**Background**

Dealers in farm machinery supply small growers and spraying contractors whose plots are too steep, wet or broken up for a tractor. They want a battery-powered spraying hexacopter that one person can carry to the field, fill, fly and rinse. The dealers also repair it, so spares must fit without hand fitting.

**Goals**

- Carry 6 kg of spray liquid.
- Hover for 9 minutes at full load.
- Give a total thrust of at least 1.7 times the take-off weight.
- Spray at least 1 litre a minute, over a swath of 3 m from 1 m above the crop.
- Fill in the field from a can with a 40 mm spout, with only a cap to remove.
- Let the user change batteries by hand, with no way to connect them wrongly, and cut all drives by hand.

**Constraints**

- Wheelbase: 1,200 mm, to suit the dealers' test stands.
- Packed for transport: no more than 850 mm in length, width or height, to pass a store-room door.
- Mass with batteries and an empty tank: no more than 12 kg.
- During setting up on flat ground it stands by itself, with blades and nozzles off the soil.
- A touchdown at 0.8 m/s with a full load leaves no damage.
- Batteries are six-cell, 22.2 V lithium polymer packs, which the dealers' chargers already take.
- Use is outdoors, in rain, spray and crop chemicals.
- Volume: 200 a year.
- Cost matters, but as for a middle-priced working machine: reliability comes before the last saving.
- The maker is a small builder of unmanned aircraft with an assembly hall and a general workshop. Its suppliers cover castings, mouldings, composites, sheet metal, machining, printing, springs, rubber, electronics and surface treatment.

## Design

**What the air asks for**

1. **Loads.** I allow 10.4 kg with packs and 6 kg of liquid, so take-off is 16.4 kg, or 161 N. Each rotor hovers at 161 / 6 = 27 N. I size rotors and arms for 52 N each: 6 × 52 / 161 = 1.94 times the weight.

2. **Propellers.** On a 1,200 mm wheelbase the propeller centres are about 596 mm apart. Blades of 24 inch (610 mm) would overlap, and 20 inch blades need about a tenth more power for the same thrust. I take 22 inch, which leaves about 37 mm between tips.

3. **Motors.** Hover needs about 0.7 N m at 3,600 rpm and full thrust 1.5 N m. A direct-drive outrunner rated 1.0 N m, 1.5 at peak, covers hover without gears; full thrust takes all of its peak, so torque and heating must be proved on a stand, or a stronger motor chosen. Its 135 rpm/V winding holds full throttle to about 5,250 rpm and 23 A.

4. **Packs.** Two six-cell 22.2 V, 10 Ah packs in series give 44.4 V and 444 Wh. Hover at an estimated 2.1 kW draws 47 A; in parallel it would draw 95 A, with four times the loss in the same copper. Nine minutes uses 315 Wh, 71% of the charge.

**Arms that fold without trusting a latch**

5. **Direction of fold.** Arms that swing level stop at about 110° against the next hinge, with the motors still some 870 mm across. Thrust would also load their joint sideways. I fold the arms down 84°, like an umbrella. With blades turned along the arms, the tips lie 168 + 713 cos 80° + 73 sin 80° = 364 mm from the centre, or 728 mm across.

6. **Stop and hinge.** Thrust closes this joint: the knuckle's flange presses on the ends of the root block's cheeks. The moment is 52 N × 434 mm = 22.6 N m. On a lever of about 13 mm that is 1.7 kN, which puts 1,700 / (2 × 6 × 6) = 24 MPa on the two plastic bushes. The 6 mm shoulder screw seats on a narrow step, so its lock nut is tightened only 1 N m above its running torque.

7. **Latch.** It carries only the arm's weight, about 3 N m, and for a moment more at touchdown. A sprung cross pin with a 4° wedge lies on the knuckle's tail. Its slot runs on 3 mm, so the wedge takes up wear.

8. **Arms on the ground.** Fully folded, the blades reach 394 mm below the skids, and legs longer by that much would be heavy and tall. Instead, a second tooth on the tail catches a released arm at 22°. The nozzle is then 70 mm and the blade 145 mm above the floor.

9. **Tube.** A 25 × 23 mm carbon tube sees 52 × 387 / 435 mm³ = 46 MPa at the knuckle's mouth. Slit clamps hold it. Rivets pass through its sides, where lift bends it least, and set the rotor upright.

**A body that is mostly two skins**

10. **Plates.** Two 2 mm plates of 7075 stand 35 mm apart with the root blocks between them. The arm's moment becomes 22.6 / 0.035 = 650 N along each plate, about 110 N for each of six M3 screws. One 4 mm plate weighs the same but has about 1/250 of the bending stiffness. Walls and controller tray carry little, the cover the packs' 2.4 kg; all are 2 mm phenolic laminate.

11. **Speed controllers.** Each lies in the motor mount on a 4 mm aluminium floor that spreads its heat. In the body, they would send three phase leads down every arm instead of two supply wires and a signal lead.

**Liquid below, packs above**

12. **Tank.** It sits on crossbars between the legs, so emptying it shifts the balance little, and the packs on top come off without touching it. The filler sits on a nose behind the deck, and a scallop in both plates lets the 86 mm cap lift past. The strainer basket is 44 mm wide inside at its foot.

13. **Spray line.** A 12 V diaphragm pump (3.5 L/min, 4 bar) feeds two 110° nozzles, 0.6 L/min each at 3 bar. They hang under the side rotors, about 1.24 m apart.

14. **Landing gear.** Four bent 12 × 3 mm aluminium legs stand on carbon skids. Foam sleeves give 5 mm of travel before the skid tees touch. Touchdown brings 0.5 × 16.4 × 0.8² = 5.2 J, and the weight adds 0.8 J over the foam's travel alone; I estimate that legs and foam take 9 J on a level landing.

**Current, signals and wrong plugs**

15. **Power path.** Full throttle draws 6 × 23 = 138 A through plugs, key and terminals rated 150 A or more. Pulling the key opens the series link and stops every drive. Turning blades ring the key, so the pilot first stops the rotors with the radio's disarm; the key then keeps them dead while hands are near. Red and black contacts differ in size, and a yoke joins each pack's pair. There is no main fuse, because a blown one drops the aircraft; each arm has its own 30 A fuse.

16. **Wires and hoses.** Arm wires are gripped in rubber at the root, cross the hinge in a plastic-lined groove and keep slack inside the tube. The 8 mm hose climbs beside a front leg to a tee, then runs along both side arms. The boards must be varnished after soldering, all but their contacts, since the body is open; the model doesn't specify this yet.

17. **Antenna.** It stands on a folding mast, away from the heavy currents.

**Making 200 a year**

- Laser-cut: body plates, motor plates and pump plate, all flat, with no threads or bends; also the rubber pads.
- Routed laminate: cover, walls, tray and propeller caps. Round reliefs beside the wall tabs let the cutter into the corners.
- Milled 6061: root blocks, knuckles, motor mounts, leg sockets, tank clamps and mast foot. Even at 1,200 a year, casting tools would be hard to repay, and the bores would still need machining.
- Turned: tees, hubs, knobs and latch plungers in 6061; latch pins and mast knuckle in stainless steel; filler neck, cap and outlet boss in HDPE, so that neck and boss weld to the tank.
- Legs: one bend each, at 50 mm radius.
- Tank: rotationally moulded HDPE, 3 mm wall, 1.5° draft and wide corners. A blow mould costs too much for 200.
- Plug yokes and cable bushes: sintered PA12, without tools.
- Bought: motors, controllers, propellers, carbon tubes, packs, pump, nozzles, fittings, connectors and screws.

**Assembly and service**

1. Screw latched root blocks, spacers and boards to the bottom plate, and tape on the radios.
2. Build skids, legs, crossbars and pump; lower in the tank and clamp it.
3. Screw the leg sockets to the plate, and only then pinch them on the legs.
4. Build the arms, plugging in each motor before it closes its bay.
5. Hinge the arms, plug in their wires and try both latch teeth.
6. Fit walls, wired top plate, mast, hoses and cover; water-test the spray line.
7. Strap on the packs, fit the propellers, and only then plug in the packs and the key.

Four screws release a propeller. The cover gives access to the main terminals and arm plugs.

**Check against the brief**

- Payload 6 kg: thrust is enough. Tank volume, about 6.4 L by estimate, to be tested.
- Hover 9 minutes: to be tested. If the rotors prove poor and hover takes 3.1 kW, 80% of the charge lasts only 7 minutes, and the packs must grow to about 15 Ah, since their added weight takes power too.
- Thrust 1.7 times weight: 1.94 by calculation; to be tested on a stand.
- Flow 1 L/min: 1.2 by the nozzles' rating at 3 bar; to be tested with the pump.
- Swath 3 m: 1.24 + 2 tan 59° = 4.6 m by geometry, as the nozzles lean 4° outward with the arms; to be tested in the downwash.
- Filling through a 40 mm spout: met, 44 mm at the narrowest.
- Battery change and polarity: met; straps open by hand, and the 5.5 and 6 mm contacts in their yoke fit one way only.
- Hand cut-off: met by the key only once the blades stand; while they turn, it hangs on the radio. This stays open: the buyer must say whether that will do, or a cut-off outside the blades must be added.
- Wheelbase 1,200 mm: met at the motors' feet; the arms' 4° rise leans the rotors inward, to 1,192 mm at the propellers.
- Packed size 850 mm: met, 728 mm across and, with the mast folded, about 780 mm high.
- Mass 12 kg: met by estimate, 10.4 kg; to be weighed.
- Carrying and rinsing by one person: to be tried.
- Standing during setting up: missed in part. The craft stands once the arms are raised to the second tooth, 70 mm clear; until then, fully folded, it cannot stand on a floor and needs trestles or a rack. Before release, a stand that lifts the skids more than 394 mm must be added, at the price of one more thing to carry, and tested against tipping while the arms are up on one side only. The model does not have this stand yet.
- Touchdown at 0.8 m/s: to be worked out for one skid landing first, then tested. Harder landings bend the legs.
- Rain and chemicals: to be tested.
- Volume 200 a year: the processes suit it; machining and assembly hours are still to be added up.
- Cost: not costed; suppliers' prices are needed before release.
- Spares without hand fitting: not shown; tolerances for tube bores and rivet holes must be set, then parts swapped between machines.

Other trade-offs: arms must be lowered by hand, since a free drop may dent the latch tail; the blow has yet to be calculated, and the knuckle milled from stronger 7075 or the drop damped if it's too hard. A full tank puts the centre of mass about 10 mm behind the middle, which the rear rotors must hold.

design.py (build123d, millimetres) builds the pieces and their assembly, and ends with product, the parts list, where each made piece names the folder of its shop programs. Its other words: bodies: what moves as one, the first standing still; joins: how the copies of a body hold; joints: a tree, each at 0 in the pose drawn; stops: copies that meet at the end of a range; springs: their two ends; cables: drawn only; order: each copy with the way it comes from, and how far; show: about six seconds of the product at work; carries: the load of its use; yearly: how many are made in a year; spec: the ratings, loads, sizes and flows of such a product; drives: what moves each axis; tools: tool points with their payload; balances: it walks, flies, swims or balances. Part 1 of 3:

FILE: design.py
"""Six-rotor crop sprayer: 6 kg payload, 1200 mm wheelbase, umbrella-folding arms."""
import math

from build123d import *


# ---- Screws and holes
PITCH = {3: 0.5, 4: 0.7, 5: 0.8}
CLEAR = {3: 3.4, 4: 4.5, 5: 5.3}
COUNTERBORE = {3: 6, 4: 8}
G18, G18_PITCH, G18_LENGTH = 9.73, 0.907, 6  # ISO 228 G1/8 ports
LEAD_IN = 0.4
SLIT = 1.5
PLUG_GRIP = 0.04  # the spring of a contact
DRAIN_D = 3

# ---- Body
ARMS = range(6)
SHEET = 2
BOTTOM_Z, GAP = 285, 35
FLOOR_Z = BOTTOM_Z + SHEET
TOP_Z = FLOOR_Z + GAP
DECK_Z = TOP_Z + SHEET
APOTHEM, EAR_R, EAR_HALF, EAR_ROOT_HALF, PLATE_CORNER = 144, 157.5, 21.5, 25, 3
SCALLOP_R, SCALLOP_Y = 26.5, 160.5
OPENING_D = 160
COVER_D, COVER_SCREW_R = 182, 87
STRAP_X, STRAP_W, STRAP_T, STRAP_SLOT_Y, STRAP_SLOT = 38, 20, 1.2, 60, (24, 3)
WALL_L, WALL_R, END_WALL_R, WALL_PLAY = 96, 137.5, 130, 0.1
TAB_W, TAB_X, TAB_SLOT = 20, 22, (22.6, 2.3)
SPACER_D, SPACER_INSET = 6, 6
SOCKET_X, SOCKET_Y, SOCKET_H, SOCKET_HOLE = (-32, -16, 16, 32), 99, 13, 8.2
BLACK_POLE, RED_POLE = (10.5, 8.6, 5.5), (11.2, 9.4, 6)  # shroud, its bore, pin: neither pole's plug enters the other's socket
PLUG_H, YOKE_Z, YOKE_H, YOKE_W, YOKE_PLAY = 26, 15, 10, 14.5, 0.3
KEY_AT, KEY_SIZE, KEY_SCREW_Y, KEY_DEPTH = (-99, -25), (12, 26), 18, 12
PORT_AT, PORT_SIZE = (-23.5, -111.5), (16, 8)
TIE_SLOT_X, TIE_SLOT_Y, TIE_SLOT = 10, -122, (6.5, 3)
LAMP, LAMP_T, LAMP_LEAD_X, LAMP_LEAD_D, SERVICE_X, SERVICE_SIZE = 25, 9, -7.5, 5, -27, (10, 6)
GROMMET_HOLE = 12
AERIAL_HOLE_AT, AERIAL_HOLE = (-23, 114), 7
HARNESS_HOLES = ((-38, -90), (38, -90))
WHIPS, WHIP_HOLE, WHIP_D, WHIP_L = ((116, 39), (-116, -39), (-116, 39)), 6.5, 9, 108  # two for the receiver, one for the data radio
SMA_D, SMA_PITCH, SMA_L, SMA_AF, SMA_NUT_T, SMA_LEAD_Z = 6.35, 0.706, 10, 8, 2, 5  # SMA bulkhead, 1/4-36 UNS

# ---- Folding joint: x along the arm from the hinge pin, z up
HINGE_R, HINGE_Z, DIHEDRAL, FOLD = 168, 296, 4, 84
HINGE_D, HINGE_L, HINGE_THREAD, HINGE_THREAD_L, HINGE_NECK, HINGE_HEAD = 6, 25, 5, 9.5, (3.9, 2.4), (10, 4.5)  # shoulder screw ISO 7379
HINGE_PLAY, HINGE_FLOAT = 0.02, 0.2
HINGE_NUT_AF, HINGE_NUT_H = 8, 5  # nyloc nut DIN 985, tightened only 1 N m above its running torque: the shoulder's seat is narrow
BUSH_D, BUSH_L, BUSH_FLANGE = 8, 6, (12, 1)
BLOCK_BACK, BLOCK_W, BLOCK_GAP = -52, 28, 16
BLOCK_LOW, BLOCK_HIGH = FLOOR_Z - HINGE_Z, TOP_Z - HINGE_Z
HINGE_SEAT_Y = HINGE_L - HINGE_FLOAT - BLOCK_W / 2  # the nut draws the shoulder onto a step in the far cheek
BLOCK_SCREWS = [(x, y) for x in (-14, -30, -46) for y in (-11, 11)]
CHEEK_HOLE_AT, CHEEK_HOLE_D = (2, 18), 3
BLOCK_FLOOR, FLOOR_X, WEB_X, WEB_TOP, WEB_CORNER = -6, -22, -44, 10.5, 4.5
GRIP_T, GRIP_BORE, GRIP_Z, GRIP_SQUEEZE = 6, 6.6, 15.5, 0.2
TAP_DEPTH = 7
LATCH_X, LATCH_Z, LATCH_TRAVEL, LATCH_D = -17, 6, 6, 6
LATCH_FLATS, LATCH_SLOT, LATCH_SLOT_CORNER, LATCH_TAKE_UP = 4.8, 5.1, 1.5, 3  # the slot runs on past the seated pin, for wear
LATCH_L = BLOCK_W + 0.4
KNOB_D, KNOB_H = 10, 4
PLUNGER_D, PLUNGER_HOLE, PLUNGER_NOSE, PLUNGER_BACK, STEM_D, STEM_L, STEM_HOLE = 8.5, 6.1, 4.3, 6, 4.6, 28, 4.8
SPRING_D, SPRING_WIRE, SPRING_COILS, SPRING_FREE = 7, 0.8, 11, 30.5
SPRING_L = LATCH_X - PLUNGER_BACK - WEB_X
TONGUE_W, TONGUE_LOW, TONGUE_HIGH = BLOCK_GAP - 2 * BUSH_FLANGE[1] - 0.1, -7, 19
TAIL_X, LEDGE_X, LEDGE_R, TAIL_TIP, RAMP_FOOT = -19.5, -7.5, 3.5, 1.5, (-11, -4.5)
LEDGE_Z = (LATCH_Z - LATCH_FLATS / 2) * math.cos(math.radians(DIHEDRAL)) - LATCH_X * math.sin(math.radians(DIHEDRAL))
PARK, PARK_TRAVEL = 22, 2.5  # the fold at which the latch catches the tail's second tooth, and how far back the latch then stands
PARK_LEDGE_Z = LEDGE_Z + PARK_TRAVEL * math.sin(math.radians(DIHEDRAL))
TOOTH_FOOT_X, TOOTH_FOOT_R, NOTCH_R = -18.5, 2, 1.6
FORK_W, FORK_X = 9.2, -7
FLANGE_X, FLANGE_T, FLANGE_D, SLEEVE_END, STOP_LOW = 10, 4, 30, 47, 8
WIRE_WAY_LOW, WIRE_WAY_HIGH = 6, 18.5
LINER_WALL, LINER_PLAY, LINER_RIM_Z = 1, 0.2, 11
HEEL_X, HEEL_LOW, HEEL_ROOT, HEEL_FILLET = 18, -24, -11, 3.2  # the folded arm's heel lands on a pad under the bottom plate
FOLD_PAD, FOLD_PAD_X = (10, 14, 3), -19

# ---- Arm tube and its slit clamps
TUBE_D, TUBE_WALL, TUBE_L, TUBE_Z, TUBE_BORE = 25, 1, 380, 7, 25.05
TUBE_X = FLANGE_X + FLANGE_T
SLEEVE_D, LUG_W, LUG_LOW, LUG_FILLET, LUG_CORNER = 28.5, 14, -13, 5.5, 1.5
CLAMP_SCREW_Z, CLAMP_SEAT = -9.5, 5
SAW_D, SAW_Z = 25, -17
DRAIN_TOP = -2
WINDOW = (3.5, 16)
KNUCKLE_SCREWS, KNUCKLE_WINDOWS, KNUCKLE_SLIT_END, KNUCKLE_RIVET = (31, 42), (20, 33), 31, 26.5
RIVET_D, RIVET_HOLE, RIVET_HEAD, RIVET_BULB, RIVET_GRIP = 3.2, 3.3, (6.7, 1.3), 4.6, 3  # they set the rotor upright, and keep the tube in

# ---- Motor mount
MOTOR_X, COLLAR_X = 434, 368
BOX_L, BOX_W, BOX_LOW, BOX_HIGH, BOX_CORNER = 76, 36, -3, 13, 3
BOX_X = MOTOR_X - BOX_L / 2
BAY, BAY_FLOOR, BAY_CORNER, BAY_WAY, BAY_WAY_Z, BAY_DRAIN_X = (60, 30), 1, 4.5, (22, 10), 6.5, 406
MOUNT_SCREWS, MOUNT_WINDOWS, MOUNT_SLIT_END, MOUNT_RIVET = (374.5, 389.5), (382,), 388, 374.5
LID_SCREWS = [(x, y) for x in (-34, 34) for y in (-14, 14)]
LID_BULGE_D, LID_HOLE_D = 44, 12
NOZZLE_X, NOZZLE_DROP, NOZZLE_PORT = 446, 63, (-13, -16)
NOZZLE_FLANGE, NOZZLE_SCREWS = (35, 17, 4.5), ((0, -13), (0, 13))
ESC, ESC_X = (40, 26, 9), 443
ESC_PLUG_L, ESC_PLUG_H, ESC_PLUG_NOSE, ESC_PLUG_Z, ESC_PIN_PITCH = 7, 5.5, 5, 5.5, 4.3
PHASE_PLUG_W, PHASE_PLUG_Y, SUPPLY_PLUG_W, SUPPLY_PLUG_Y = 14, -5.5, 10, 7.5

# ---- Bought outrunner motor: z up from the underside of its base
BELL_D, FOOT_D, FOOT_H, DISH_D, DISH_LOW, DISH_HIGH = 60, 44, 4, 56, 9, 11
POST_D, POST_H, SHOULDER_D = 22, 32, 25
BASE_SCREW_R, LEAD_SLOT_R, LEAD_SLOT = 12.5, 15, (14.5, 8)  # the phase plug passes the slot
STATOR_D, STATOR_Z, STATOR_H, SLOTS, POLES = 52, 15, 15, 24, 28
RING_Z, RING_H, RING_BORE, AIR_GAP = 12, 21, 57, 0.4
CAP_Z = RING_Z + RING_H
CAP_RIM, CAP_TOP, CAP_TOP_D = 2, 39, 38
SPIGOT_H, SPIGOT_BORE, CAP_UNDER, BOSS_D, BOSS_H = 2.5, 53, 34.5, 14, 6
VENTS, VENT_R, VENT_W, VENT_ARC = 6, 23, 6, 28
SHAFT_D, SHAFT_LOW, SHAFT_PLAY = 8, 3, 0.04
HUB_D, HUB_H, HUB_SCREW_R, HUB_SEAT, HUB_RECESS = 37, 15, 13, 4, BOSS_H + 0.5
PILOT_D, PILOT_H, PROP_SCREW_R = 10, 6, 10
PROP_Z, PROP_HUB_D, PROP_HUB_H, PROP_CAP_D = CAP_TOP + HUB_H, 30, 8, 28
BLADE = [(10, 17, 0, 5, 3.2), (30, 22, 13, 5, 5), (55, 39, 22, 5, 4), (90, 52, 18, 4.5, 3), (130, 52, 13, 4, 3),
         (180, 44, 9.5, 3.2, 3.5), (230, 33, 7.5, 2.4, 4), (265, 21, 6.5, 1.7, 4), (279, 9, 6, 1, 4)]  # radius, chord, angle, thickness, height
PROP_ANGLES = (84, 3, 3, 92, 0, -2)

# ---- Landing gear
LEG_D, LEG_WALL, LEG_X, LEG_Y, LEG_SPLAY, LEG_BEND_R = 12, 3, 105, 102, 48, 50
SKID_D, SKID_WALL, SKID_L, SKID_X = 14, 1, 480, 180
LEG_BORE, SKID_BORE, TEE_SOCKET = 12.1, 14.1, 12.2  # a tee's socket closes faster than its cross bore, so it has more play
FOAM_D, FOAM_L, FOAM_RING_T = 30, 109, 3
SKID_Z = FOAM_D / 2
CROSSBAR_Z = 132
CROSSBAR_WALL, CROSSBAR_HOLES = 3, (-50, -38)
SKID_TEE_D, CROSSBAR_TEE_D, TEE_SHOULDER, TEE_NECK_D, TEE_L, TEE_SCREW_Z, TEE_SEAT = 20, 18, 16, 17, 40, 11.5, 5
SKID_TEE_FLOOR, CROSSBAR_TEE_FLOOR = 16, 20
KNEE_Z = SKID_Z + (SKID_X - LEG_X) / math.tan(math.radians(LEG_SPLAY))
KNEE_TANGENT = LEG_BEND_R * math.tan(math.radians(LEG_SPLAY / 2))
THIGH_L = BOTTOM_Z - KNEE_Z - KNEE_TANGENT
SHIN_L = (SKID_X - LEG_X) / math.sin(math.radians(LEG_SPLAY)) - KNEE_TANGENT - SKID_TEE_FLOOR
COLLET_D, EAR_L, EAR_W, EAR_SCREW_X, EAR_FILLET = 18, 16, 11, 12, 3.5
SOCKET_L, SOCKET_FLANGE_T, SOCKET_SCREWS, SOCKET_LOBE_R = 20, 6, ((-12, -10), (-12, 10), (-26, 0)), 4.5
TANK_CLAMP_H, TANK_CLAMP_REACH, TANK_CLAMP_W, PAD_D, PAD_H, PAD_SQUEEZE = 10, 29, 12, 10, 3, 0.4

# ---- Tank and pump
TANK_HALF, TANK_FRONT, TANK_CORNER, TANK_EDGE, TANK_WALL, TANK_DRAFT = 97.5, -140, 25, 18, 3, 1.5
TANK_REAR, FILLER_Y, NOSE_R, NOSE_FILLET = 128, 186, 56, 15  # the nose passes between the folded rear arms
SEAM_H, SEAM_W, SEAM_FLANK = 0.5, 4, 20
TANK_LOW, TANK_H = CROSSBAR_Z + TEE_NECK_D / 2, 108
TANK_HIGH, PARTING_Z = TANK_LOW + TANK_H, TANK_LOW + TANK_H / 2
SUMP, SUMP_H, SUMP_CORNER = (116, 202), 36, 16
CROWN, CROWN_H, CROWN_RUN, CROWN_CORNER = (132, 220), 18, 48, 12
FILLER_HOLE, NECK_BORE, NECK_FLANGE, NECK_THREAD, NECK_PITCH, NECK_H, NECK_RELIEF = 66, 60, (73, 3), 72, 2, 18, (69, 4)
NECK_SEAT, BASKET_RIM, BASKET_D, BASKET_L = (64, 3), (63.5, 1.8), (58, 48), 50
LID_D, LID_H, LID_DEPTH, LID_RELIEF, LID_VENT_D = 86, 20, 16, (72.6, 5), 4
FLUTES, FLUTE_R, FLUTE_DEPTH, FLUTE_H = 12, 7, 3.5, 14
GASKET_T, GASKET_SQUEEZE = 3, 0.9  # closed-cell foam, which a hand can squeeze
OUTLET_HOLE, OUTLET_D, OUTLET_H = 18, 26, 8
WELD_PLAY = 0.2
PUMP_X, PUMP_Z, PUMP_PORT_Y, PUMP_HEAD_D = -76, 94, -125, 46
PUMP_FEET = [(x, y) for x in (-20, 20) for y in (-80, -45)]
PUMP_PLATE_T, PUMP_SPINE, PUMP_DECK, PUMP_PLATE_END = 3, (-64, -47), (-103, -88, -37), 7
PUMP_PLATE_Z = CROSSBAR_Z - LEG_D / 2 - PUMP_PLATE_T
OUTLET_LEAN, OUTLET_R, INLET_LEAN, INLET_OFFSET, STRAINER_L, ELBOW_L = 35, 28, 140, 31, 46, 15
HOSE_D, HOSE_GRIP, FITTING_D, FITTING_L, ELBOW_D, ELBOW_REACH, RELEASE_D, RELEASE_H = 8, 18.5, 13.8, 21, 15, 23.5, 12, 2.5  # push-in fittings for 8 mm tube
SPLITTER_AT = (-27, -118)
SPLITTER_EYE = (-11, 11, 11)
HOSE_TIES = (75, 200, 320)
PUMP_LEAD_D, LEAD_TIE_Z = 4, 195

# ---- Antenna mast
MAST_Y, FOOT_ARM, FOOT_ARM_W, FOOT_T, FOOT_SEAT_D, FOOT_SEAT_H = 114, 12, 7, 3, 13, 6
FOOT_SLOT_R, FOOT_SCREW_R = 9, 10
MAST_POST_D, MAST_POST_H, MAST_SLOT, MAST_PIVOT_Z, MAST_PIN_D, MAST_PIN_L, MAST_PIN_PLAY = 10, 15, 4, 11, 2, 8, 0.1
MAST_THREAD, MAST_PITCH, MAST_TURNS, MAST_NECK_Z, MAST_KNUCKLE_TOP, MAST_TONGUE = 8, 1.25, 14, 17.5, 34, 3.9
MAST_NUT_H, MAST_NUT_TOP_D, MAST_NUT_CONE, MAST_SKIRT = 22, 10.5, 8, (10.1, 12.5)
ROD_D, ROD_BORE, ROD_L, ROD_Z = 4, 4.05, 130, 23
SEAT_D, SEAT_H, SEAT_RIM, SEAT_NECK_D, SEAT_NECK_H, SEAT_DEPTH = 40, 14, 2, 9, 7, 9
SEAT_Z = ROD_Z + ROD_L - SEAT_DEPTH
PUCK_D, PUCK_H, PUCK_SPIGOT, PUCK_LEAD_Z, PUCK_LEAD_D, MAST_TIES = 46, 11, (5.5, 4), 3.5, 3, (62, 122)
LEAD_LOOP, LEAD_LOOP_Z = 24, 298  # spare lead under the deck, which the folding mast draws through the grommet

# ---- Packs and electronics
PACK, PACK_EDGE, PACK_TAPER, PACK_PAD, PACK_PAD_CORNER = (156, 65, 53), 4, (10, 6), (150, 110, 2), 18
PACK_Z = DECK_Z + SHEET + PACK_PAD[2]
BOARD_T, BOARD_LIFT, BOARD_HOLE = 1.6, 5, 3.2
BOARD_Z = FLOOR_Z + BOARD_LIFT
POWER_APOTHEM, POWER_CORNER, POWER_HOLES = 48, 4, [(x, y) for x in (-28, 28) for y in (-16, 16)]
AUX_PLUGS, SENSE_AT = ((-7, -38), (7, -38)), (0, -17)
TERMINAL, TERMINAL_R, TERMINAL_ANGLES, TERMINAL_PITCH, TERMINAL_HOLE = (10, 10, 9), 45, (150, 30), 2.54, 1.5  # minus, plus
CABLE_LUG, CABLE_LUG_L, CABLE_LUG_BARREL = (11, 2), 20.5, (6.8, 9)
XT60_PINS, XT60_PITCH, XT60_HOLE = 7.65, 7.2, 2.7
XT60, XT60_NOSE, XT60_PLUG_L = (9.5, 15.5, 8.2), (7.7, 13.8, 6.5), 16
SPRAY_BOARD, SPRAY_Y, SPRAY_HOLES = (56, 38), -85, [(x, y) for x in (-24, 24) for y in (-15, 15)]
SPRAY_IN, SPRAY_OUT, SPRAY_SIGNAL = (21, 0), (-21, 0), (0, 14)
TRAY, TRAY_CORNER, TRAY_LIFT, CONTROLLER, DAMPER_T = (66, 54), 6, 10, (38, 54, 13), 2
TRAY_Z = BOARD_Z + BOARD_T + TRAY_LIFT
MODULE, MODULE_R = (22, 36, 11), 108
REGULATOR, REGULATOR_AT, REGULATOR_FEET, REGULATOR_DROP = (44, 24, 12), (46, -114), ((-17, 0), (-7, 4)), 4

# ---- The sockets' panel nut
PANEL_NUT_D = 8  # thread, major diameter
PANEL_NUT_PITCH = 0.75  # thread pitch
PANEL_NUT_AF = 10  # width across flats
PANEL_NUT_T = 2  # thickness

UP = (Align.CENTER, Align.CENTER, Align.MIN)
DOWN = (Align.CENTER, Align.CENTER, Align.MAX)
CUT = Mode.SUBTRACT
PX, NX, PY, NY, PZ, NZ = (1, 0, 0), (-1, 0, 0), (0, 1, 0), (0, -1, 0), (0, 0, 1), (0, 0, -1)


# ---------------------------------------------------------------- shared features
def turned(point, angle):
    a = math.radians(angle)
    return (point[0] * math.cos(a) - point[1] * math.sin(a), point[0] * math.sin(a) + point[1] * math.cos(a))


def leaning(angle):
    return Vector(math.sin(math.radians(angle)), 0, math.cos(math.radians(angle)))


def circle_of(radius, count, start=0):
    return [turned((radius, 0), start + 360 * i / count) for i in range(count)]


def aim(at, way):
    """A place whose z points along way."""
    return Plane(origin=at, z_dir=way).location


def lead_in(at, way, d):
    """The chamfer at the mouth of a bore."""
    with Locations(aim(at, way)):
        Cone(d / 2 + LEAD_IN, d / 2, LEAD_IN, align=UP, mode=CUT)


def peg(at, way, d, length, mode=Mode.ADD):
    with Locations(aim(at, way)):
        Cylinder(d / 2, length, align=UP, mode=mode)


def bore(at, way, d, depth):
    peg(at, way, d, depth, CUT)


def tapped(at, way, d, depth):
    """A blind thread, drilled three pitches deeper."""
    bore(at, way, d, depth)
    bore(at, way, d - PITCH[d], depth + 3 * PITCH[d])


def spun(*points):
    """Revolves a half section of (radius, z) about Z."""
    with BuildSketch(Plane.XZ) as half:
        with BuildLine():
            Polyline(*points, close=True)
        make_face()
    revolve(half.sketch, Axis.Z)


def holes(points, d):
    with Locations(*points):
        Circle(d / 2, mode=CUT)


def hull(circles):
    """The outline of a band drawn round circles (x, y, radius), listed anticlockwise."""
    spans = []
    for (x0, y0, r0), (x1, y1, r1) in zip(circles, circles[1:] + circles[:1]):
        a = math.atan2(y1 - y0, x1 - x0) - math.acos((r0 - r1) / math.hypot(x1 - x0, y1 - y0))
        spans.append(((x0 + r0 * math.cos(a), y0 + r0 * math.sin(a)), (x1 + r1 * math.cos(a), y1 + r1 * math.sin(a))))
    with BuildSketch() as outline:
        with BuildLine():
            for (start, end), (following, _) in zip(spans, spans[1:] + spans[:1]):
                side = Line(start, end)
                TangentArc(end, following, tangent=side % 1)
        make_face()
    return outline.sketch


def make_tube(d, inside, length):
    with BuildPart() as tube:
        Cylinder(d / 2, length, align=UP)
        bore((0, 0, 0), PZ, inside, length)
    return tube.part


def make_case(size, corner=2, edge=0.8):
    with BuildPart() as case:
        with BuildSketch():
            RectangleRounded(size[0], size[1], corner)
        extrude(amount=size[2])
        if edge:
            chamfer(case.faces().sort_by(Axis.Z)[-1].edges(), edge)
    return case.part


# ---------------------------------------------------------------- body plates
WALLS = [(angle, END_WALL_R if angle % 180 == 90 else WALL_R) for angle in range(30, 360, 60)]
ROOT_HOLES = [turned((HINGE_R + x, y), 60 * k) for k in ARMS for x, y in BLOCK_SCREWS]
COVER_HOLES = circle_of(COVER_SCREW_R, 6)
RIM_HOLES = [turned((r - SPACER_INSET, 0), angle) for angle, r in WALLS]
LEGS = [(LEG_X, LEG_Y, 30), (-LEG_X, LEG_Y, 150), (-LEG_X, -LEG_Y, 210), (LEG_X, -LEG_Y, 330)]
LEG_HOLES = [(x + turned(p, angle)[0], y + turned(p, angle)[1]) for x, y, angle in LEGS for p in SOCKET_SCREWS]
SPRAY_POSTS = [(x, SPRAY_Y + y) for x, y in SPRAY_HOLES]
REGULATOR_HOLES = [(REGULATOR_AT[0] + x, REGULATOR_AT[1] + y) for x, y in REGULATOR_FEET]
SPLITTER_HOLE = (SPLITTER_AT[0] + SPLITTER_EYE[0], SPLITTER_AT[1] + SPLITTER_EYE[1])
KEY_HOLES = [(KEY_AT[0], KEY_AT[1] + s * KEY_SCREW_Y) for s in (-1, 1)]
MAST_HOLE = (0, MAST_Y - FOOT_SCREW_R)
TERMINAL_PINS = [((i - 1.5) * TERMINAL_PITCH, (j - 1.5) * TERMINAL_PITCH) for i in range(4) for j in range(4)]


def frame_outline():
    """What both plates share: the eared hexagon, the filler's scallop, wall slots, root and spacer holes."""
    root = (APOTHEM - EAR_ROOT_HALF / 2) / math.cos(math.radians(30))
    ear = [(root, -EAR_ROOT_HALF), (EAR_R, -EAR_HALF), (EAR_R, EAR_HALF), (root, EAR_ROOT_HALF)]
    with BuildSketch() as plate:
        Polygon(*[turned(p, 60 * k) for k in ARMS for p in ear], align=None)
        holes([(0, SCALLOP_Y)], 2 * SCALLOP_R)
        fillet(plate.vertices(), PLATE_CORNER)
        with Locations(*[Rot(0, 0, angle) * Pos(r, s * TAB_X) for angle, r in WALLS for s in (-1, 1)]):
            SlotOverall(*TAB_SLOT, rotation=90, mode=CUT)
        holes(ROOT_HOLES + COVER_HOLES + RIM_HOLES, CLEAR[3])
    return plate.sketch


def make_top_plate():
    with BuildPart() as plate:
        with BuildSketch():
            add(frame_outline())
            Circle(OPENING_D / 2, mode=CUT)
            holes([(x, SOCKET_Y) for x in SOCKET_X], SOCKET_HOLE)
            holes(KEY_HOLES + [MAST_HOLE], CLEAR[3])
            holes([AERIAL_HOLE_AT], AERIAL_HOLE)
            with Locations(KEY_AT):
                RectangleRounded(KEY_SIZE[0] + 0.4, KEY_SIZE[1] + 0.4, 1.7, mode=CUT)
            with Locations(PORT_AT):
                RectangleRounded(*PORT_SIZE, 1.2, mode=CUT)
            with Locations(*[(s * TIE_SLOT_X, TIE_SLOT_Y) for s in (-1, 1)]):
                SlotOverall(*TIE_SLOT, mode=CUT)
        extrude(amount=SHEET)
    return plate.part


def make_bottom_plate():
    with BuildPart() as plate:
        with BuildSketch():
            add(frame_outline())
            holes(LEG_HOLES + POWER_HOLES + SPRAY_POSTS + REGULATOR_HOLES + [SPLITTER_HOLE], CLEAR[3])
            holes(HARNESS_HOLES, GROMMET_HOLE)
            holes(WHIPS, WHIP_HOLE)
        extrude(amount=SHEET)
    return plate.part


def make_cover():
    with BuildPart() as cover:
        with BuildSketch():
            Circle(COVER_D / 2)
            holes(COVER_HOLES, CLEAR[3])
            with GridLocations(2 * STRAP_X, STRAP_SLOT_Y, 2, 3):
                SlotOverall(*STRAP_SLOT, mode=CUT)
        extrude(amount=SHEET)
    return cover.part


def make_side_wall(lamp=False):
    height, relief = GAP - WALL_PLAY, TAB_SLOT[1]
    with BuildPart() as wall:
        with BuildSketch():
            Rectangle(WALL_L, height)
            with GridLocations(2 * TAB_X, 0, 2, 1):
                Rectangle(TAB_W, height + 2 * SHEET)
            holes([(x + s * (TAB_W + relief) / 2, y) for x in (-TAB_X, TAB_X) for s in (-1, 1) for y in (-height / 2, height / 2)], relief)
            if lamp:
                holes([(LAMP_LEAD_X, 0)], LAMP_LEAD_D)
                with Locations((SERVICE_X, 0)):
                    SlotOverall(*SERVICE_SIZE, mode=CUT)
        extrude(amount=SHEET)
    return wall.part


def make_lamp_wall():
    return make_side_wall(lamp=True)


def make_controller_tray():
    with BuildPart() as tray:
        with BuildSketch():
            RectangleRounded(*TRAY, TRAY_CORNER)
            holes(POWER_HOLES, CLEAR[3])
        extrude(amount=SHEET)
    return tray.part


def make_power_board():
    with BuildPart() as board:
        with BuildSketch() as outline:
            RegularPolygon(POWER_APOTHEM, 6, major_radius=False, rotation=30)
            chamfer(outline.vertices(), POWER_CORNER)
            holes(POWER_HOLES, BOARD_HOLE)
            holes([turned((TERMINAL_R + x, y), angle) for angle in TERMINAL_ANGLES for x, y in TERMINAL_PINS], TERMINAL_HOLE)
            holes([turned((POWER_APOTHEM - XT60_PINS, s * XT60_PITCH / 2), 60 * k) for k in ARMS for s in (-1, 1)], XT60_HOLE)
        extrude(amount=BOARD_T)
    return board.part


def make_spray_board():
    with BuildPart() as board:
        with BuildSketch():
            Rectangle(*SPRAY_BOARD)
            holes(SPRAY_HOLES, BOARD_HOLE)
        extrude(amount=BOARD_T)
    return board.part


def make_pack_pad():
    return make_case(PACK_PAD, PACK_PAD_CORNER, 0)


# ---------------------------------------------------------------- folding joint
def make_root_block():
    stop_low = turned((FLANGE_X, STOP_LOW), DIHEDRAL)
    stop_high = (stop_low[0] - (BLOCK_HIGH - stop_low[1]) * math.tan(math.radians(DIHEDRAL)), BLOCK_HIGH)
    nose = -BLOCK_LOW
    with BuildPart() as block:
        with BuildSketch(Plane.XZ):
            with BuildLine():
                Polyline((nose, 0), stop_low, stop_high, (BLOCK_BACK, BLOCK_HIGH), (BLOCK_BACK, BLOCK_LOW), (0, BLOCK_LOW))
                CenterArc((0, 0), nose, -90, 90)
            make_face()
            Circle(CLEAR[HINGE_THREAD] / 2, mode=CUT)
            holes([CHEEK_HOLE_AT], CHEEK_HOLE_D)
            with Locations((LATCH_X - LATCH_TRAVEL - LATCH_D / 2, LATCH_Z + LATCH_FLATS / 2)):  # the pin's flat bears on the slot's top
                RectangleRounded(LATCH_TRAVEL + LATCH_D + LATCH_TAKE_UP, LATCH_SLOT, LATCH_SLOT_CORNER, align=(Align.MIN, Align.MAX), mode=CUT)
        extrude(amount=BLOCK_W / 2, both=True)
        bore((0, HINGE_SEAT_Y, 0), NY, HINGE_D, BLOCK_W)
        lead_in((0, -BLOCK_W / 2, 0), PY, HINGE_D)
        for x, z in ((WEB_X, BLOCK_FLOOR), (FLOOR_X, BLOCK_LOW)):  # the channel ahead of the spring's web, and the floor's opening for the tongue
            with BuildSketch(Plane.XY.offset(z)):
                with Locations((x, 0)):
                    RectangleRounded(-2 * BLOCK_BACK, BLOCK_GAP, WEB_CORNER, align=(Align.MIN, Align.CENTER))
            extrude(amount=GAP, mode=CUT)
        with Locations((BLOCK_BACK, 0, WEB_TOP)):  # the wires pass over the web
            Box(-BLOCK_BACK, BLOCK_GAP, GAP, align=(Align.MIN, Align.CENTER, Align.MIN), mode=CUT)
        bore((BLOCK_BACK, 0, LATCH_Z), PX, STEM_HOLE, WEB_X - BLOCK_BACK)
        for x, y in BLOCK_SCREWS:
            tapped((x, y, BLOCK_HIGH), NZ, 3, TAP_DEPTH)
            tapped((x, y, BLOCK_LOW), PZ, 3, TAP_DEPTH)
    return block.part


def sleeve_outline(d, x, low=LUG_LOW):
    """A round sleeve with the clamp's lug under it, across the arm at x."""
    with BuildSketch(Plane.YZ.offset(x)) as outline:
        with Locations((0, TUBE_Z)):
            Circle(d / 2)
            Rectangle(LUG_W, TUBE_Z - low, align=(Align.CENTER, Align.MAX))
        corners = [v for v in outline.vertices() if abs(abs(v.X) - LUG_W / 2) < 0.01]
        fillet([v for v in corners if v.Y > LUG_LOW + 0.01], LUG_FILLET)
        chamfer([v for v in outline.vertices() if abs(v.Y - low) < 0.01], LUG_CORNER)
    return outline.sketch


def tube_clamp(mouth, floor, slit_end, screws, windows, rivet):
    """Bore, slit, side windows, rivet holes and pinch screws of a sleeve that is open at x = mouth."""
    way = 1 if floor > mouth else -1
    bore((mouth, 0, TUBE_Z), (way, 0, 0), TUBE_BORE, abs(floor - mouth))
    lead_in((mouth, 0, TUBE_Z), (way, 0, 0), TUBE_BORE)
    bore((rivet, -FLANGE_D, TUBE_Z), PY, RIVET_HOLE, 2 * FLANGE_D)
    with BuildSketch(Plane.XZ) as slit:
        SlotCenterPoint((mouth, SAW_Z), (slit_end, SAW_Z), SAW_D)
    extrude(slit.sketch, amount=SLIT / 2, both=True, mode=CUT)
    with BuildSketch(Plane.XZ) as window:
        with Locations(*[(x, TUBE_Z) for x in windows]):
            SlotOverall(WINDOW[1], WINDOW[0], rotation=90)
    extrude(window.sketch, amount=FLANGE_D, both=True, mode=CUT)
    for x in screws:
        bore((x, 0, CLAMP_SCREW_Z), PY, 3, FLANGE_D)
        bore((x, 0, CLAMP_SCREW_Z), NY, CLEAR[3], FLANGE_D)
        bore((x, -CLAMP_SEAT, CLAMP_SCREW_Z), NY, COUNTERBORE[3], FLANGE_D)


def heel_face(z):
    """The heel's x at height z: its face lies flat on the pad when the arm is folded."""
    swing = math.radians(FOLD - DIHEDRAL)
    return (z * math.cos(swing) - BLOCK_LOW + SHEET + FOLD_PAD[2]) / math.sin(swing)


def make_arm_knuckle():
    with BuildPart() as knuckle:
        extrude(sleeve_outline(FLANGE_D, FLANGE_X, HEEL_LOW), amount=FLANGE_T)
        extrude(sleeve_outline(SLEEVE_D, TUBE_X, HEEL_LOW), amount=HEEL_X - TUBE_X)
        extrude(sleeve_outline(SLEEVE_D, HEEL_X), amount=SLEEVE_END - HEEL_X)
        with BuildSketch(Plane.XZ) as heel:
            throat, toe = HEEL_ROOT - FOLD_PAD[2], HEEL_LOW - HEEL_FILLET
            Polygon((0, HEEL_ROOT + 5), (0, toe), (heel_face(toe), toe), (heel_face(throat), throat), (FLANGE_X, HEEL_ROOT), align=None)
            fillet(heel.vertices().sort_by_distance((heel_face(throat), throat))[0], HEEL_FILLET)
        extrude(amount=LUG_W, both=True, mode=CUT)
        with BuildSketch(Plane.XZ) as tongue:
            Polygon((FLANGE_X, TONGUE_LOW), (FLANGE_X, TONGUE_HIGH), (0, TONGUE_HIGH), (LEDGE_X, LEDGE_Z), (TAIL_X, LEDGE_Z),
                    (TAIL_X, LEDGE_Z - TAIL_TIP), RAMP_FOOT, (0, TONGUE_LOW), align=None)
            fillet(tongue.vertices().sort_by_distance((LEDGE_X, LEDGE_Z))[0], LEDGE_R)
            # the second tooth is the lower stop on the ground: an unlatched arm rests on it with nozzle and blades clear, and the craft stays on its skids
            Polygon(*[turned((x, PARK_LEDGE_Z), PARK) for x in (LEDGE_X, TAIL_X)], (TOOTH_FOOT_X, TONGUE_LOW), (0, TONGUE_LOW), align=None)
            fillet(tongue.vertices().sort_by_distance(RAMP_FOOT)[0], NOTCH_R)
            fillet(tongue.vertices().sort_by_distance((TOOTH_FOOT_X, TONGUE_LOW))[0], TOOTH_FOOT_R)
            Circle(BUSH_D / 2, mode=CUT)
        extrude(amount=TONGUE_W / 2, both=True)
        for s in (-1, 1):
            lead_in((0, s * TONGUE_W / 2, 0), (0, -s, 0), BUSH_D)
        with Locations((FORK_X, 0, 0)):  # the tail straddles the plunger
            Box(GAP, FORK_W, GAP, align=(Align.MAX, Align.CENTER, Align.CENTER), mode=CUT)
        for x, high in ((FLANGE_X, GAP), (TUBE_X, WIRE_WAY_HIGH)):  # the wires lie in an open groove, and enter the tube by a window that passes their plug
            with BuildSketch(Plane.YZ.offset(x)):
                with Locations((0, (WIRE_WAY_LOW + high) / 2)):
                    SlotOverall(high - WIRE_WAY_LOW, FORK_W, rotation=90)
            extrude(amount=FORK_X - x, mode=CUT)
        tube_clamp(SLEEVE_END, TUBE_X, KNUCKLE_SLIT_END, KNUCKLE_SCREWS, KNUCKLE_WINDOWS, KNUCKLE_RIVET)
        bore((TUBE_X, 0, HEEL_LOW), PZ, DRAIN_D, DRAIN_TOP - HEEL_LOW)  # drains the tube's low end
        with Locations((TUBE_X, 0, DRAIN_TOP)):
            Cone(DRAIN_D / 2, 0, 0.3 * DRAIN_D, align=UP, mode=CUT)
    return knuckle.part


def make_arm_tube():
    with BuildPart() as tube:
        add(make_tube(TUBE_D, TUBE_D - 2 * TUBE_WALL, TUBE_L))
        for x in (KNUCKLE_RIVET, MOUNT_RIVET):
            bore((0, -TUBE_D, x - TUBE_X), PY, RIVET_HOLE, 2 * TUBE_D)
    return tube.part


def make_rivet():
    r, (head, crown) = RIVET_D / 2, RIVET_HEAD
    with BuildPart() as rivet:
        spun((0, 0.4), (1, 0.4), (1, crown), (0.32 * head, 0.8 * crown), (head / 2, 0.35 * crown), (head / 2, 0), (r, 0), (r, -RIVET_GRIP), (RIVET_BULB / 2, -RIVET_GRIP),
             (RIVET_BULB / 2, -RIVET_GRIP - r), (r, -RIVET_GRIP - RIVET_D), (0, -RIVET_GRIP - RIVET_D))
    return rivet.part


def make_hinge_screw():
    """From the shoulder's seat at z = 0, the thread points down."""
    r, m, neck, (head, high) = (HINGE_D - HINGE_PLAY) / 2, HINGE_THREAD / 2, HINGE_NECK[0] / 2, HINGE_HEAD
    with BuildPart() as screw:
        spun((0, -HINGE_THREAD_L), (m - 0.5, -HINGE_THREAD_L), (m, 0.5 - HINGE_THREAD_L), (m, -HINGE_NECK[1]), (neck, -HINGE_NECK[1]), (neck, 0), (r, 0), (r, HINGE_L),
             (head / 2, HINGE_L), (head / 2, HINGE_L + high - LEAD_IN), (head / 2 - LEAD_IN, HINGE_L + high), (0, HINGE_L + high))
        with BuildSketch(Plane.XY.offset(HINGE_L + high)):
            RegularPolygon(1.5, 6, major_radius=False)
        extrude(amount=-2.4, mode=CUT)
    return screw.part


def make_hinge_bush():
    r, low, (flange, t) = BUSH_D / 2, BUSH_FLANGE[1] - BUSH_L, BUSH_FLANGE
    inside = HINGE_D / 2 + HINGE_PLAY / 2
    with BuildPart() as bush:
        spun((inside, low), (r - 0.3, low), (r, low + 0.5), (r, 0), (flange / 2, 0), (flange / 2, t - 0.2), (flange / 2 - 0.2, t), (inside + 0.3, t), (inside, t - 0.3))
    return bush.part


def make_fold_pad():
    return make_case(FOLD_PAD, 2, 0)


def make_cable_grip():
    """Holds an arm's wires on the web, so that folding doesn't pull at their plug, and shuts the channel; z runs along the wires."""
    with BuildPart() as grip:
        with BuildSketch():
            with Locations((0, WEB_TOP - GRIP_Z)):
                Rectangle(BLOCK_GAP + 2 * GRIP_SQUEEZE, BLOCK_HIGH - WEB_TOP + GRIP_SQUEEZE, align=(Align.CENTER, Align.MIN))
            Circle(GRIP_BORE / 2, mode=CUT)
        extrude(amount=GRIP_T)
    return grip.part


def make_cable_bush():
    """Lines the tongue's groove as an open trough and the window as a ring, so that the wires slide on plastic."""
    high, wide = WIRE_WAY_HIGH - WIRE_WAY_LOW - LINER_PLAY, FORK_W - LINER_PLAY
    with BuildPart() as bush:
        with BuildSketch(Plane.YZ.offset(FORK_X - LINER_WALL)):
            with Locations((0, (WIRE_WAY_LOW + WIRE_WAY_HIGH) / 2)):
                SlotOverall(high, wide, rotation=90)
                SlotOverall(high - 2 * LINER_WALL, wide - 2 * LINER_WALL, rotation=90, mode=CUT)
        extrude(amount=TUBE_X - FORK_X + LINER_WALL)
        fillet([edge for end in bush.faces().filter_by(Axis.X) for edge in end.inner_wires()[0].edges()], 0.6 * LINER_WALL)
        with Locations((FLANGE_X - LINER_WALL, 0, LINER_RIM_Z)):
            Box(GAP, GAP, GAP, align=(Align.MAX, Align.CENTER, Align.MIN), mode=CUT)
    return bush.part


def make_latch_pin():
    with BuildPart() as pin:
        Cylinder(LATCH_D / 2, LATCH_L)
        chamfer(pin.edges().filter_by(GeomType.CIRCLE), 0.3)
        for s in (-1, 1):
            tapped((0, 0, s * LATCH_L / 2), (0, 0, -s), 3, TAP_DEPTH)
        for s, slope in ((1, 0), (-1, DIHEDRAL)):  # a flat for the slots, and under it a wedge that lies on the tail's ledge
            with Locations(Pos(0, s * LATCH_FLATS / 2) * Rot(0, 0, 90 * s + slope)):
                Box(LATCH_D, LATCH_D, 2 * LATCH_L, align=(Align.MIN, Align.CENTER, Align.CENTER), mode=CUT)
    return pin.part


def make_latch_knob():
    with BuildPart() as knob:
        Cylinder(KNOB_D / 2, KNOB_H, align=UP)
        chamfer(knob.edges().filter_by(GeomType.CIRCLE).sort_by(Axis.Z)[-1], 1)
        bore((0, 0, 0), PZ, CLEAR[3], KNOB_H)
    return knob.part


def make_latch_plunger():
    end = PLUNGER_BACK + STEM_L
    with BuildPart() as plunger:
        spun((0, -PLUNGER_NOSE), (PLUNGER_D / 2, -PLUNGER_NOSE), (PLUNGER_D / 2, PLUNGER_BACK), (STEM_D / 2, PLUNGER_BACK),
             (STEM_D / 2, end - LEAD_IN), (STEM_D / 2 - LEAD_IN, end), (0, end))
        bore((0, -PLUNGER_D, 0), PY, PLUNGER_HOLE, 2 * PLUNGER_D)
    return plunger.part


def make_latch_spring():
    return make_tube(SPRING_D, SPRING_D - 2 * SPRING_WIRE, SPRING_L)


# ---------------------------------------------------------------- motor mount and motor
def make_motor_mount():
    with BuildPart() as mount:
        with BuildSketch(Plane.XY.offset(BOX_LOW)) as box:
            with Locations((MOTOR_X, 0)):
                Rectangle(BOX_L, BOX_W)
            fillet(box.vertices().group_by(Axis.X)[-1], BOX_CORNER)
        extrude(amount=BOX_HIGH - BOX_LOW)
        extrude(sleeve_outline(SLEEVE_D, COLLAR_X), amount=BOX_X - COLLAR_X)
        with BuildSketch(Plane.XY.offset(BAY_FLOOR)):  # the speed controller's bay
            with Locations((MOTOR_X, 0)):
                RectangleRounded(*BAY, BAY_CORNER)
        extrude(amount=BOX_HIGH - BAY_FLOOR, mode=CUT)
        tube_clamp(COLLAR_X, TUBE_X + TUBE_L, MOUNT_SLIT_END, MOUNT_SCREWS, MOUNT_WINDOWS, MOUNT_RIVET)
        with BuildSketch(Plane.YZ.offset(COLLAR_X)):  # passes the supply plug, and the phase leads' spare loop
            with Locations((0, BAY_WAY_Z)):
                SlotOverall(*BAY_WAY)
        extrude(amount=MOTOR_X - COLLAR_X, mode=CUT)
        bore((BAY_DRAIN_X, 0, BOX_LOW), PZ, DRAIN_D, BAY_FLOOR - BOX_LOW)  # drains the bay's low end
        for x, y in LID_SCREWS:
            tapped((MOTOR_X + x, y, BOX_HIGH), NZ, 3, TAP_DEPTH)
        for x, y in NOZZLE_SCREWS:  # for a nozzle
            bore((NOZZLE_X + x, y, BOX_LOW), PZ, 3, BAY_FLOOR - BOX_LOW)
    return mount.part


BASE_SCREWS = circle_of(BASE_SCREW_R, 4, 45)
HUB_SCREWS = circle_of(HUB_SCREW_R, 4, 45)
PROP_SCREWS = circle_of(PROP_SCREW_R, 4)


def make_motor_plate():
    with BuildPart() as plate:
        with BuildSketch() as outline:
            RectangleRounded(BOX_L - 0.4, BOX_W, BOX_CORNER)
            Circle(LID_BULGE_D / 2)
            fillet([v for v in outline.vertices() if 1 < abs(v.X) < LID_BULGE_D / 2 and abs(v.Y) > 1], BOX_CORNER)
            holes(LID_SCREWS + BASE_SCREWS, CLEAR[3])
            holes([(0, 0)], LID_HOLE_D)
            with Locations((-LEAD_SLOT_R, 0)):
                SlotOverall(*LEAD_SLOT, rotation=90, mode=CUT)
        extrude(amount=SHEET)
    return plate.part


def make_motor_base():
    inside = (SHAFT_D + SHAFT_PLAY) / 2
    with BuildPart() as base:
        spun((inside, 0), (FOOT_D / 2, 0), (FOOT_D / 2, FOOT_H), (DISH_D / 2, DISH_LOW), (DISH_D / 2, DISH_HIGH), (SHOULDER_D / 2, DISH_HIGH),
             (SHOULDER_D / 2, STATOR_Z), (POST_D / 2, STATOR_Z), (POST_D / 2, POST_H), (inside, POST_H))
        for x, y in BASE_SCREWS:
            tapped((x, y, 0), PZ, 3, TAP_DEPTH)
    return base.part


def make_motor_bell():
    """Shaft, vented cap and magnet ring."""
    r, boss, top = SHAFT_D / 2, BOSS_D / 2 - 0.02, CAP_TOP + BOSS_H
    with BuildPart() as bell:
        spun((0, SHAFT_LOW), (r, SHAFT_LOW), (r, POST_H), (r + 1, POST_H), (r + 1, CAP_UNDER), (SPIGOT_BORE / 2, CAP_UNDER), (SPIGOT_BORE / 2, CAP_Z - SPIGOT_H),
             (RING_BORE / 2, CAP_Z - SPIGOT_H), (RING_BORE / 2, RING_Z), (BELL_D / 2, RING_Z), (BELL_D / 2, CAP_Z + CAP_RIM), (CAP_TOP_D / 2, CAP_TOP), (boss, CAP_TOP),
             (boss, top - LEAD_IN), (boss - LEAD_IN, top), (0, top))
        with BuildSketch(Plane.XY.offset(STATOR_Z)):
            with PolarLocations(STATOR_D / 2 + AIR_GAP, POLES):
                Rectangle(2.4, 4.8, align=(Align.MIN, Align.CENTER))
        extrude(amount=STATOR_H)
        for x, y in HUB_SCREWS:
            bore((x, y, CAP_UNDER), PZ, 3, CAP_TOP - CAP_UNDER)
        with BuildLine(mode=Mode.PRIVATE) as vent:
            CenterArc((0, 0), VENT_R, -VENT_ARC / 2, VENT_ARC)
        with BuildSketch(Plane.XY.offset(CAP_UNDER)):
            with PolarLocations(0, VENTS):
                SlotArc(vent.edge(), VENT_W)
        extrude(amount=CAP_TOP - CAP_UNDER, mode=CUT)
    return bell.part


def make_propeller_hub():
    pilot, top = PILOT_D / 2 - 0.025, HUB_H + PILOT_H
    with BuildPart() as hub:
        spun((0, HUB_RECESS), (BOSS_D / 2, HUB_RECESS), (BOSS_D / 2, LEAD_IN), (BOSS_D / 2 + LEAD_IN, 0), (HUB_D / 2, 0), (HUB_D / 2, HUB_H - 1), (HUB_D / 2 - 1, HUB_H),
             (pilot, HUB_H), (pilot, top - LEAD_IN), (pilot - LEAD_IN, top), (0, top))
        for x, y in HUB_SCREWS:
            bore((x, y, 0), PZ, CLEAR[3], HUB_H)
            bore((x, y, HUB_SEAT), PZ, COUNTERBORE[3], HUB_H)
        for x, y in PROP_SCREWS:
            tapped((x, y, HUB_H), NZ, 3, TAP_DEPTH)
    return hub.part


def make_propeller_cap():
    with BuildPart() as cap:
        with BuildSketch():
            Circle(PROP_CAP_D / 2)
            holes(PROP_SCREWS, CLEAR[3])
        extrude(amount=SHEET)
    return cap.part

def make_stator():
    yoke, shoe = 14.5, STATOR_D / 2 - 1.2
    with BuildPart() as stator:
        with BuildSketch(Plane.XY.offset(STATOR_Z)):
            Circle(STATOR_D / 2)
            Circle(shoe, mode=CUT)
            with PolarLocations(STATOR_D / 2, SLOTS, 180 / SLOTS):
                Rectangle(4, 1.6, mode=CUT)
            with PolarLocations((yoke + shoe) / 2, SLOTS):
                Rectangle(shoe - yoke + 1, 2)
            Circle(yoke)
            Circle(POST_D / 2, mode=CUT)
        extrude(amount=STATOR_H)
        with BuildSketch(Plane.XY.offset(STATOR_Z - 2.5)):  # the coils
            with PolarLocations(0, SLOTS):
                Polygon((15.5, -1.8), (24, -2.8), (24, 2.8), (15.5, 1.8), align=None)
        extrude(amount=STATOR_H + 5)
    return stator.part


def make_propeller(clockwise=False):
    """Two cambered, twisted blades; the leading edge is the high one."""
    shape = [(0.5, 0), (0.42, 0.4), (0.2, 0.62), (-0.15, 0.47), (-0.5, 0.04), (-0.5, -0.06), (-0.15, -0.17), (0.2, -0.36), (0.42, -0.28), (0.5, 0)]
    with BuildPart() as blade:
        for radius, chord, angle, thick, height in BLADE:
            points = [Vector(turned((u * chord, v * thick), angle)) + Vector(0, height) for u, v in shape]
            with BuildSketch(Plane.YZ.offset(radius)):
                with BuildLine():
                    Spline(*points[:5])
                    Line(points[4], points[5])
                    Spline(*points[5:])
                make_face()
        loft()
    with BuildPart() as propeller:
        Cylinder(PROP_HUB_D / 2, PROP_HUB_H, align=UP, rotation=(0, 0, 90))
        with PolarLocations(0, 2):
            add(blade.part)
        bore((0, 0, 0), PZ, PILOT_D, PROP_HUB_H)
        for x, y in PROP_SCREWS:
            bore((x, y, 0), PZ, CLEAR[3], PROP_HUB_H)
        if clockwise:
            mirror(about=Plane.XZ, mode=Mode.REPLACE)
    return propeller.part


# ---------------------------------------------------------------- landing gear
def make_leg():
    with BuildPart() as leg:
        with BuildLine():
            knee = Vector(0, 0, KNEE_Z - BOTTOM_Z)
            FilletPolyline((0, 0, 0), knee, knee + leaning(180 - LEG_SPLAY) * (KNEE_TANGENT + SHIN_L), radius=LEG_BEND_R)
        with BuildSketch():
            Circle(LEG_D / 2)
            Circle(LEG_D / 2 - LEG_WALL, mode=CUT)
        sweep()
        chamfer([end.outer_wire().edge() for end in leg.faces().filter_by(GeomType.PLANE)], LEAD_IN)
    return leg.part


def make_crossbar():
    half = LEG_X - CROSSBAR_TEE_FLOOR
    with BuildPart() as bar:
        peg((-half, 0, 0), PX, LEG_D, 2 * half)
        bore((-half, 0, 0), PX, LEG_D - 2 * CROSSBAR_WALL, 2 * half)
        for x in CROSSBAR_HOLES:
            bore((x, 0, 0), NZ, 3, LEG_D)
    return bar.part


def make_tee(d, run_bore, floor):
    """One screw draws the slit shut on the tube that runs through along y and on the one that ends in it along z."""
    with BuildPart() as tee:
        spun((0, 0), (d / 2, 0), (d / 2, TEE_SHOULDER), (TEE_NECK_D / 2, TEE_SHOULDER + (d - TEE_NECK_D) / 2), (TEE_NECK_D / 2, TEE_L),
             (TEE_SOCKET / 2 + LEAD_IN, TEE_L), (TEE_SOCKET / 2, TEE_L - LEAD_IN), (TEE_SOCKET / 2, floor), (0, floor))
        Sphere(d / 2, arc_size2=0, align=DOWN)
        bore((0, -d, 0), PY, run_bore, 2 * d)
        Box(SLIT, 2 * d, TEE_L, align=UP, mode=CUT)
        bore((0, 0, TEE_SCREW_Z), NX, 4, d)
        bore((0, 0, TEE_SCREW_Z), PX, CLEAR[4], d)
        bore((TEE_SEAT, 0, TEE_SCREW_Z), PX, COUNTERBORE[4], d)
    return tee.part


def make_skid_tee():
    """Its domed end stands 5 mm above the ground, so that the foam takes a landing."""
    return make_tee(SKID_TEE_D, SKID_BORE, SKID_TEE_FLOOR)


def make_skid():
    with BuildPart() as skid:
        add(make_tube(SKID_D, SKID_D - 2 * SKID_WALL, SKID_L))
        chamfer(skid.edges().filter_by(GeomType.CIRCLE).group_by(SortBy.RADIUS)[-1], LEAD_IN)
    return skid.part


def make_crossbar_tee():
    """Its wall round the leg is thin enough to give before the socket has taken up the screw's force."""
    return make_tee(CROSSBAR_TEE_D, LEG_BORE, CROSSBAR_TEE_FLOOR)


def collet_outline(body=None):
    """A ring for the leg with its pinch ear toward +x, on the outline body."""
    with BuildSketch() as outline:
        Circle(COLLET_D / 2) if body is None else add(body)
        Rectangle(EAR_L, EAR_W, align=(Align.MIN, Align.CENTER))
        fillet([v for v in outline.vertices() if abs(abs(v.Y) - EAR_W / 2) < 0.01 and 0 < v.X < EAR_L - 1], EAR_FILLET)
    return outline.sketch


def leg_pinch(height, screw_z):
    bore((0, 0, 0), PZ, LEG_BORE, height)
    lead_in((0, 0, 0), PZ, LEG_BORE)
    lead_in((0, 0, height), NZ, LEG_BORE)
    Box(EAR_L, SLIT, height, align=(Align.MIN, Align.CENTER, Align.MIN), mode=CUT)
    bore((EAR_SCREW_X, 0, screw_z), PY, 3, EAR_W)
    bore((EAR_SCREW_X, 0, screw_z), NY, CLEAR[3], EAR_W)


def make_leg_socket():
    """Drawn flange down; it hangs under the bottom plate."""
    lobes = [(*SOCKET_SCREWS[i], SOCKET_LOBE_R) for i in (1, 2, 0)]
    with BuildPart() as socket:
        extrude(collet_outline(hull([(0, 0, COLLET_D / 2), *lobes])), amount=SOCKET_FLANGE_T)
        extrude(collet_outline(), amount=SOCKET_L)
        leg_pinch(SOCKET_L, (SOCKET_L + SOCKET_FLANGE_T) / 2)
        for x, y in SOCKET_SCREWS:
            bore((x, y, 0), PZ, 3, SOCKET_FLANGE_T)
    return socket.part


def make_tank_clamp():
    with BuildPart() as clamp:
        extrude(collet_outline(hull([(0, 0, COLLET_D / 2), (-TANK_CLAMP_REACH, 0, TANK_CLAMP_W / 2)])), amount=TANK_CLAMP_H)
        leg_pinch(TANK_CLAMP_H, TANK_CLAMP_H / 2)
    return clamp.part


def make_skid_sleeve():
    return make_tube(FOAM_D, SKID_D, FOAM_L)


def make_skid_ring():
    return make_tube(FOAM_D, SKID_D, FOAM_RING_T)


# ---------------------------------------------------------------- tank and spray line
def tank_plan(inset):
    with BuildSketch(Plane.XY.offset(PARTING_Z)) as plan:
        with Locations((0, (TANK_FRONT + TANK_REAR) / 2)):
            RectangleRounded(2 * (TANK_HALF - inset), TANK_REAR - TANK_FRONT - 2 * inset, TANK_CORNER - inset)
        SlotCenterPoint((0, FILLER_Y / 2), (0, FILLER_Y), 2 * (NOSE_R - inset))
        fillet(plan.vertices().sort_by_distance((0, TANK_REAR))[:2], NOSE_FILLET + inset)
    return plan.sketch


def tank_body(inset=0):
    """The tank's outside, or with inset its room: a drafted box with a filler nose, a crown, and a sump that wedges between the crossbars."""
    with BuildPart() as body:
        for way in (PZ, NZ):
            extrude(tank_plan(inset), amount=TANK_H / 2 - inset, dir=way, taper=TANK_DRAFT)
        faces = body.faces().sort_by(Axis.Z)
        fillet(faces[0].edges() + faces[-1].edges(), TANK_EDGE - inset)
        for z, way, size, rise, run, corner in ((TANK_LOW, -1, SUMP, SUMP_H, SUMP_H, SUMP_CORNER), (TANK_HIGH, 1, CROWN, CROWN_H, CROWN_RUN, CROWN_CORNER)):
            shrink = 2 * inset * math.tan(math.atan2(rise, run) / 2)
            for height, less in ((0, shrink), (rise, shrink + 2 * run)):
                with BuildSketch(Plane.XY.offset(z + way * (height - inset))):
                    RectangleRounded(size[0] - less, size[1] - less, corner - shrink / 2)
            loft(ruled=True)
        if not inset:  # the mould's parting seam
            for way in (PZ, NZ):
                extrude(tank_plan(-SEAM_H), amount=SEAM_W / 2, dir=way, taper=SEAM_FLANK)
    return body.part


def make_tank():
    with BuildPart() as tank:
        add(tank_body())
        add(tank_body(TANK_WALL), mode=CUT)
        bore((0, FILLER_Y, TANK_HIGH), NZ, FILLER_HOLE, 2 * TANK_WALL)
        bore((0, 0, TANK_LOW - SUMP_H), PZ, OUTLET_HOLE, 2 * TANK_WALL)
    return tank.part


def make_filler_neck():
    spigot, relief = (FILLER_HOLE - WELD_PLAY) / 2, NECK_FLANGE[1] + NECK_RELIEF[1]
    with BuildPart() as neck:
        spun((NECK_BORE / 2, -TANK_WALL), (spigot, -TANK_WALL), (spigot, 0), (NECK_FLANGE[0] / 2, 0), (NECK_FLANGE[0] / 2, NECK_FLANGE[1]), (NECK_RELIEF[0] / 2, NECK_FLANGE[1]),
             (NECK_RELIEF[0] / 2, relief), (NECK_THREAD / 2, relief), (NECK_THREAD / 2, NECK_H - 1.5), (NECK_THREAD / 2 - 1.5, NECK_H),
             (NECK_SEAT[0] / 2, NECK_H), (NECK_SEAT[0] / 2, NECK_H - NECK_SEAT[1]), (NECK_BORE / 2, NECK_H - NECK_SEAT[1]))
    return neck.part


def make_filler_basket():
    """Hangs by its rim in the neck; the mesh in its windows isn't drawn"""
    (rim, t), (mouth, foot) = BASKET_RIM, BASKET_D
    with BuildPart() as basket:
        spun((0, -BASKET_L), (foot / 2, -BASKET_L), (mouth / 2, 0), (rim / 2, 0), (rim / 2, t), (mouth / 2 - t, t), (foot / 2 - t, t - BASKET_L), (0, t - BASKET_L))
        with Locations((0, 0, -BASKET_L / 2)), PolarLocations(foot / 2, 6):
            Box(foot / 3, foot / 3, 0.75 * BASKET_L, mode=CUT)
    return basket.part


def make_filler_cap():
    relief = LID_DEPTH - LID_RELIEF[1]
    with BuildPart() as cap:
        spun((NECK_THREAD / 2, 0), (LID_D / 2, 0), (LID_D / 2, LID_H - 1.5), (LID_D / 2 - 1.5, LID_H), (LID_VENT_D / 2, LID_H), (LID_VENT_D / 2, LID_DEPTH),
             (LID_RELIEF[0] / 2, LID_DEPTH), (LID_RELIEF[0] / 2, relief), (NECK_THREAD / 2, relief))
        for x, y in circle_of(LID_D / 2 + FLUTE_R - FLUTE_DEPTH, FLUTES):
            bore((x, y, LID_H), NZ, 2 * FLUTE_R, FLUTE_H)
    return cap.part


def make_breather():
    """Lets air in behind the spray, and nothing out."""
    r, under = LID_VENT_D / 2, LID_DEPTH - LID_H
    with BuildPart() as valve:
        spun((1, 1), (r + 1.5, 1), (r + 1.5, 0), (r, 0), (r, under), (r + 0.5, under), (r - 0.3, under - 1.5), (0.8, under - 5), (0, under - 5), (0, under - 4.5), (1, under - 1.5))
    return valve.part


def make_cap_gasket():
    return make_tube(LID_RELIEF[0] + 0.4, NECK_BORE, GASKET_T)


def make_outlet_boss():
    spigot = (OUTLET_HOLE - WELD_PLAY) / 2
    with BuildPart() as boss:
        spun((G18 / 2, -TANK_WALL), (spigot, -TANK_WALL), (spigot, 0), (OUTLET_D / 2, 0), (OUTLET_D / 2, OUTLET_H - 1), (OUTLET_D / 2 - 1, OUTLET_H), (G18 / 2, OUTLET_H))
    return boss.part


PUMP_PLATE_HOLES = [(x, y) for x in CROSSBAR_HOLES for y in (-LEG_Y, LEG_Y)]
PUMP_HOLES = [(PUMP_X + x, y) for x, y in PUMP_FEET]
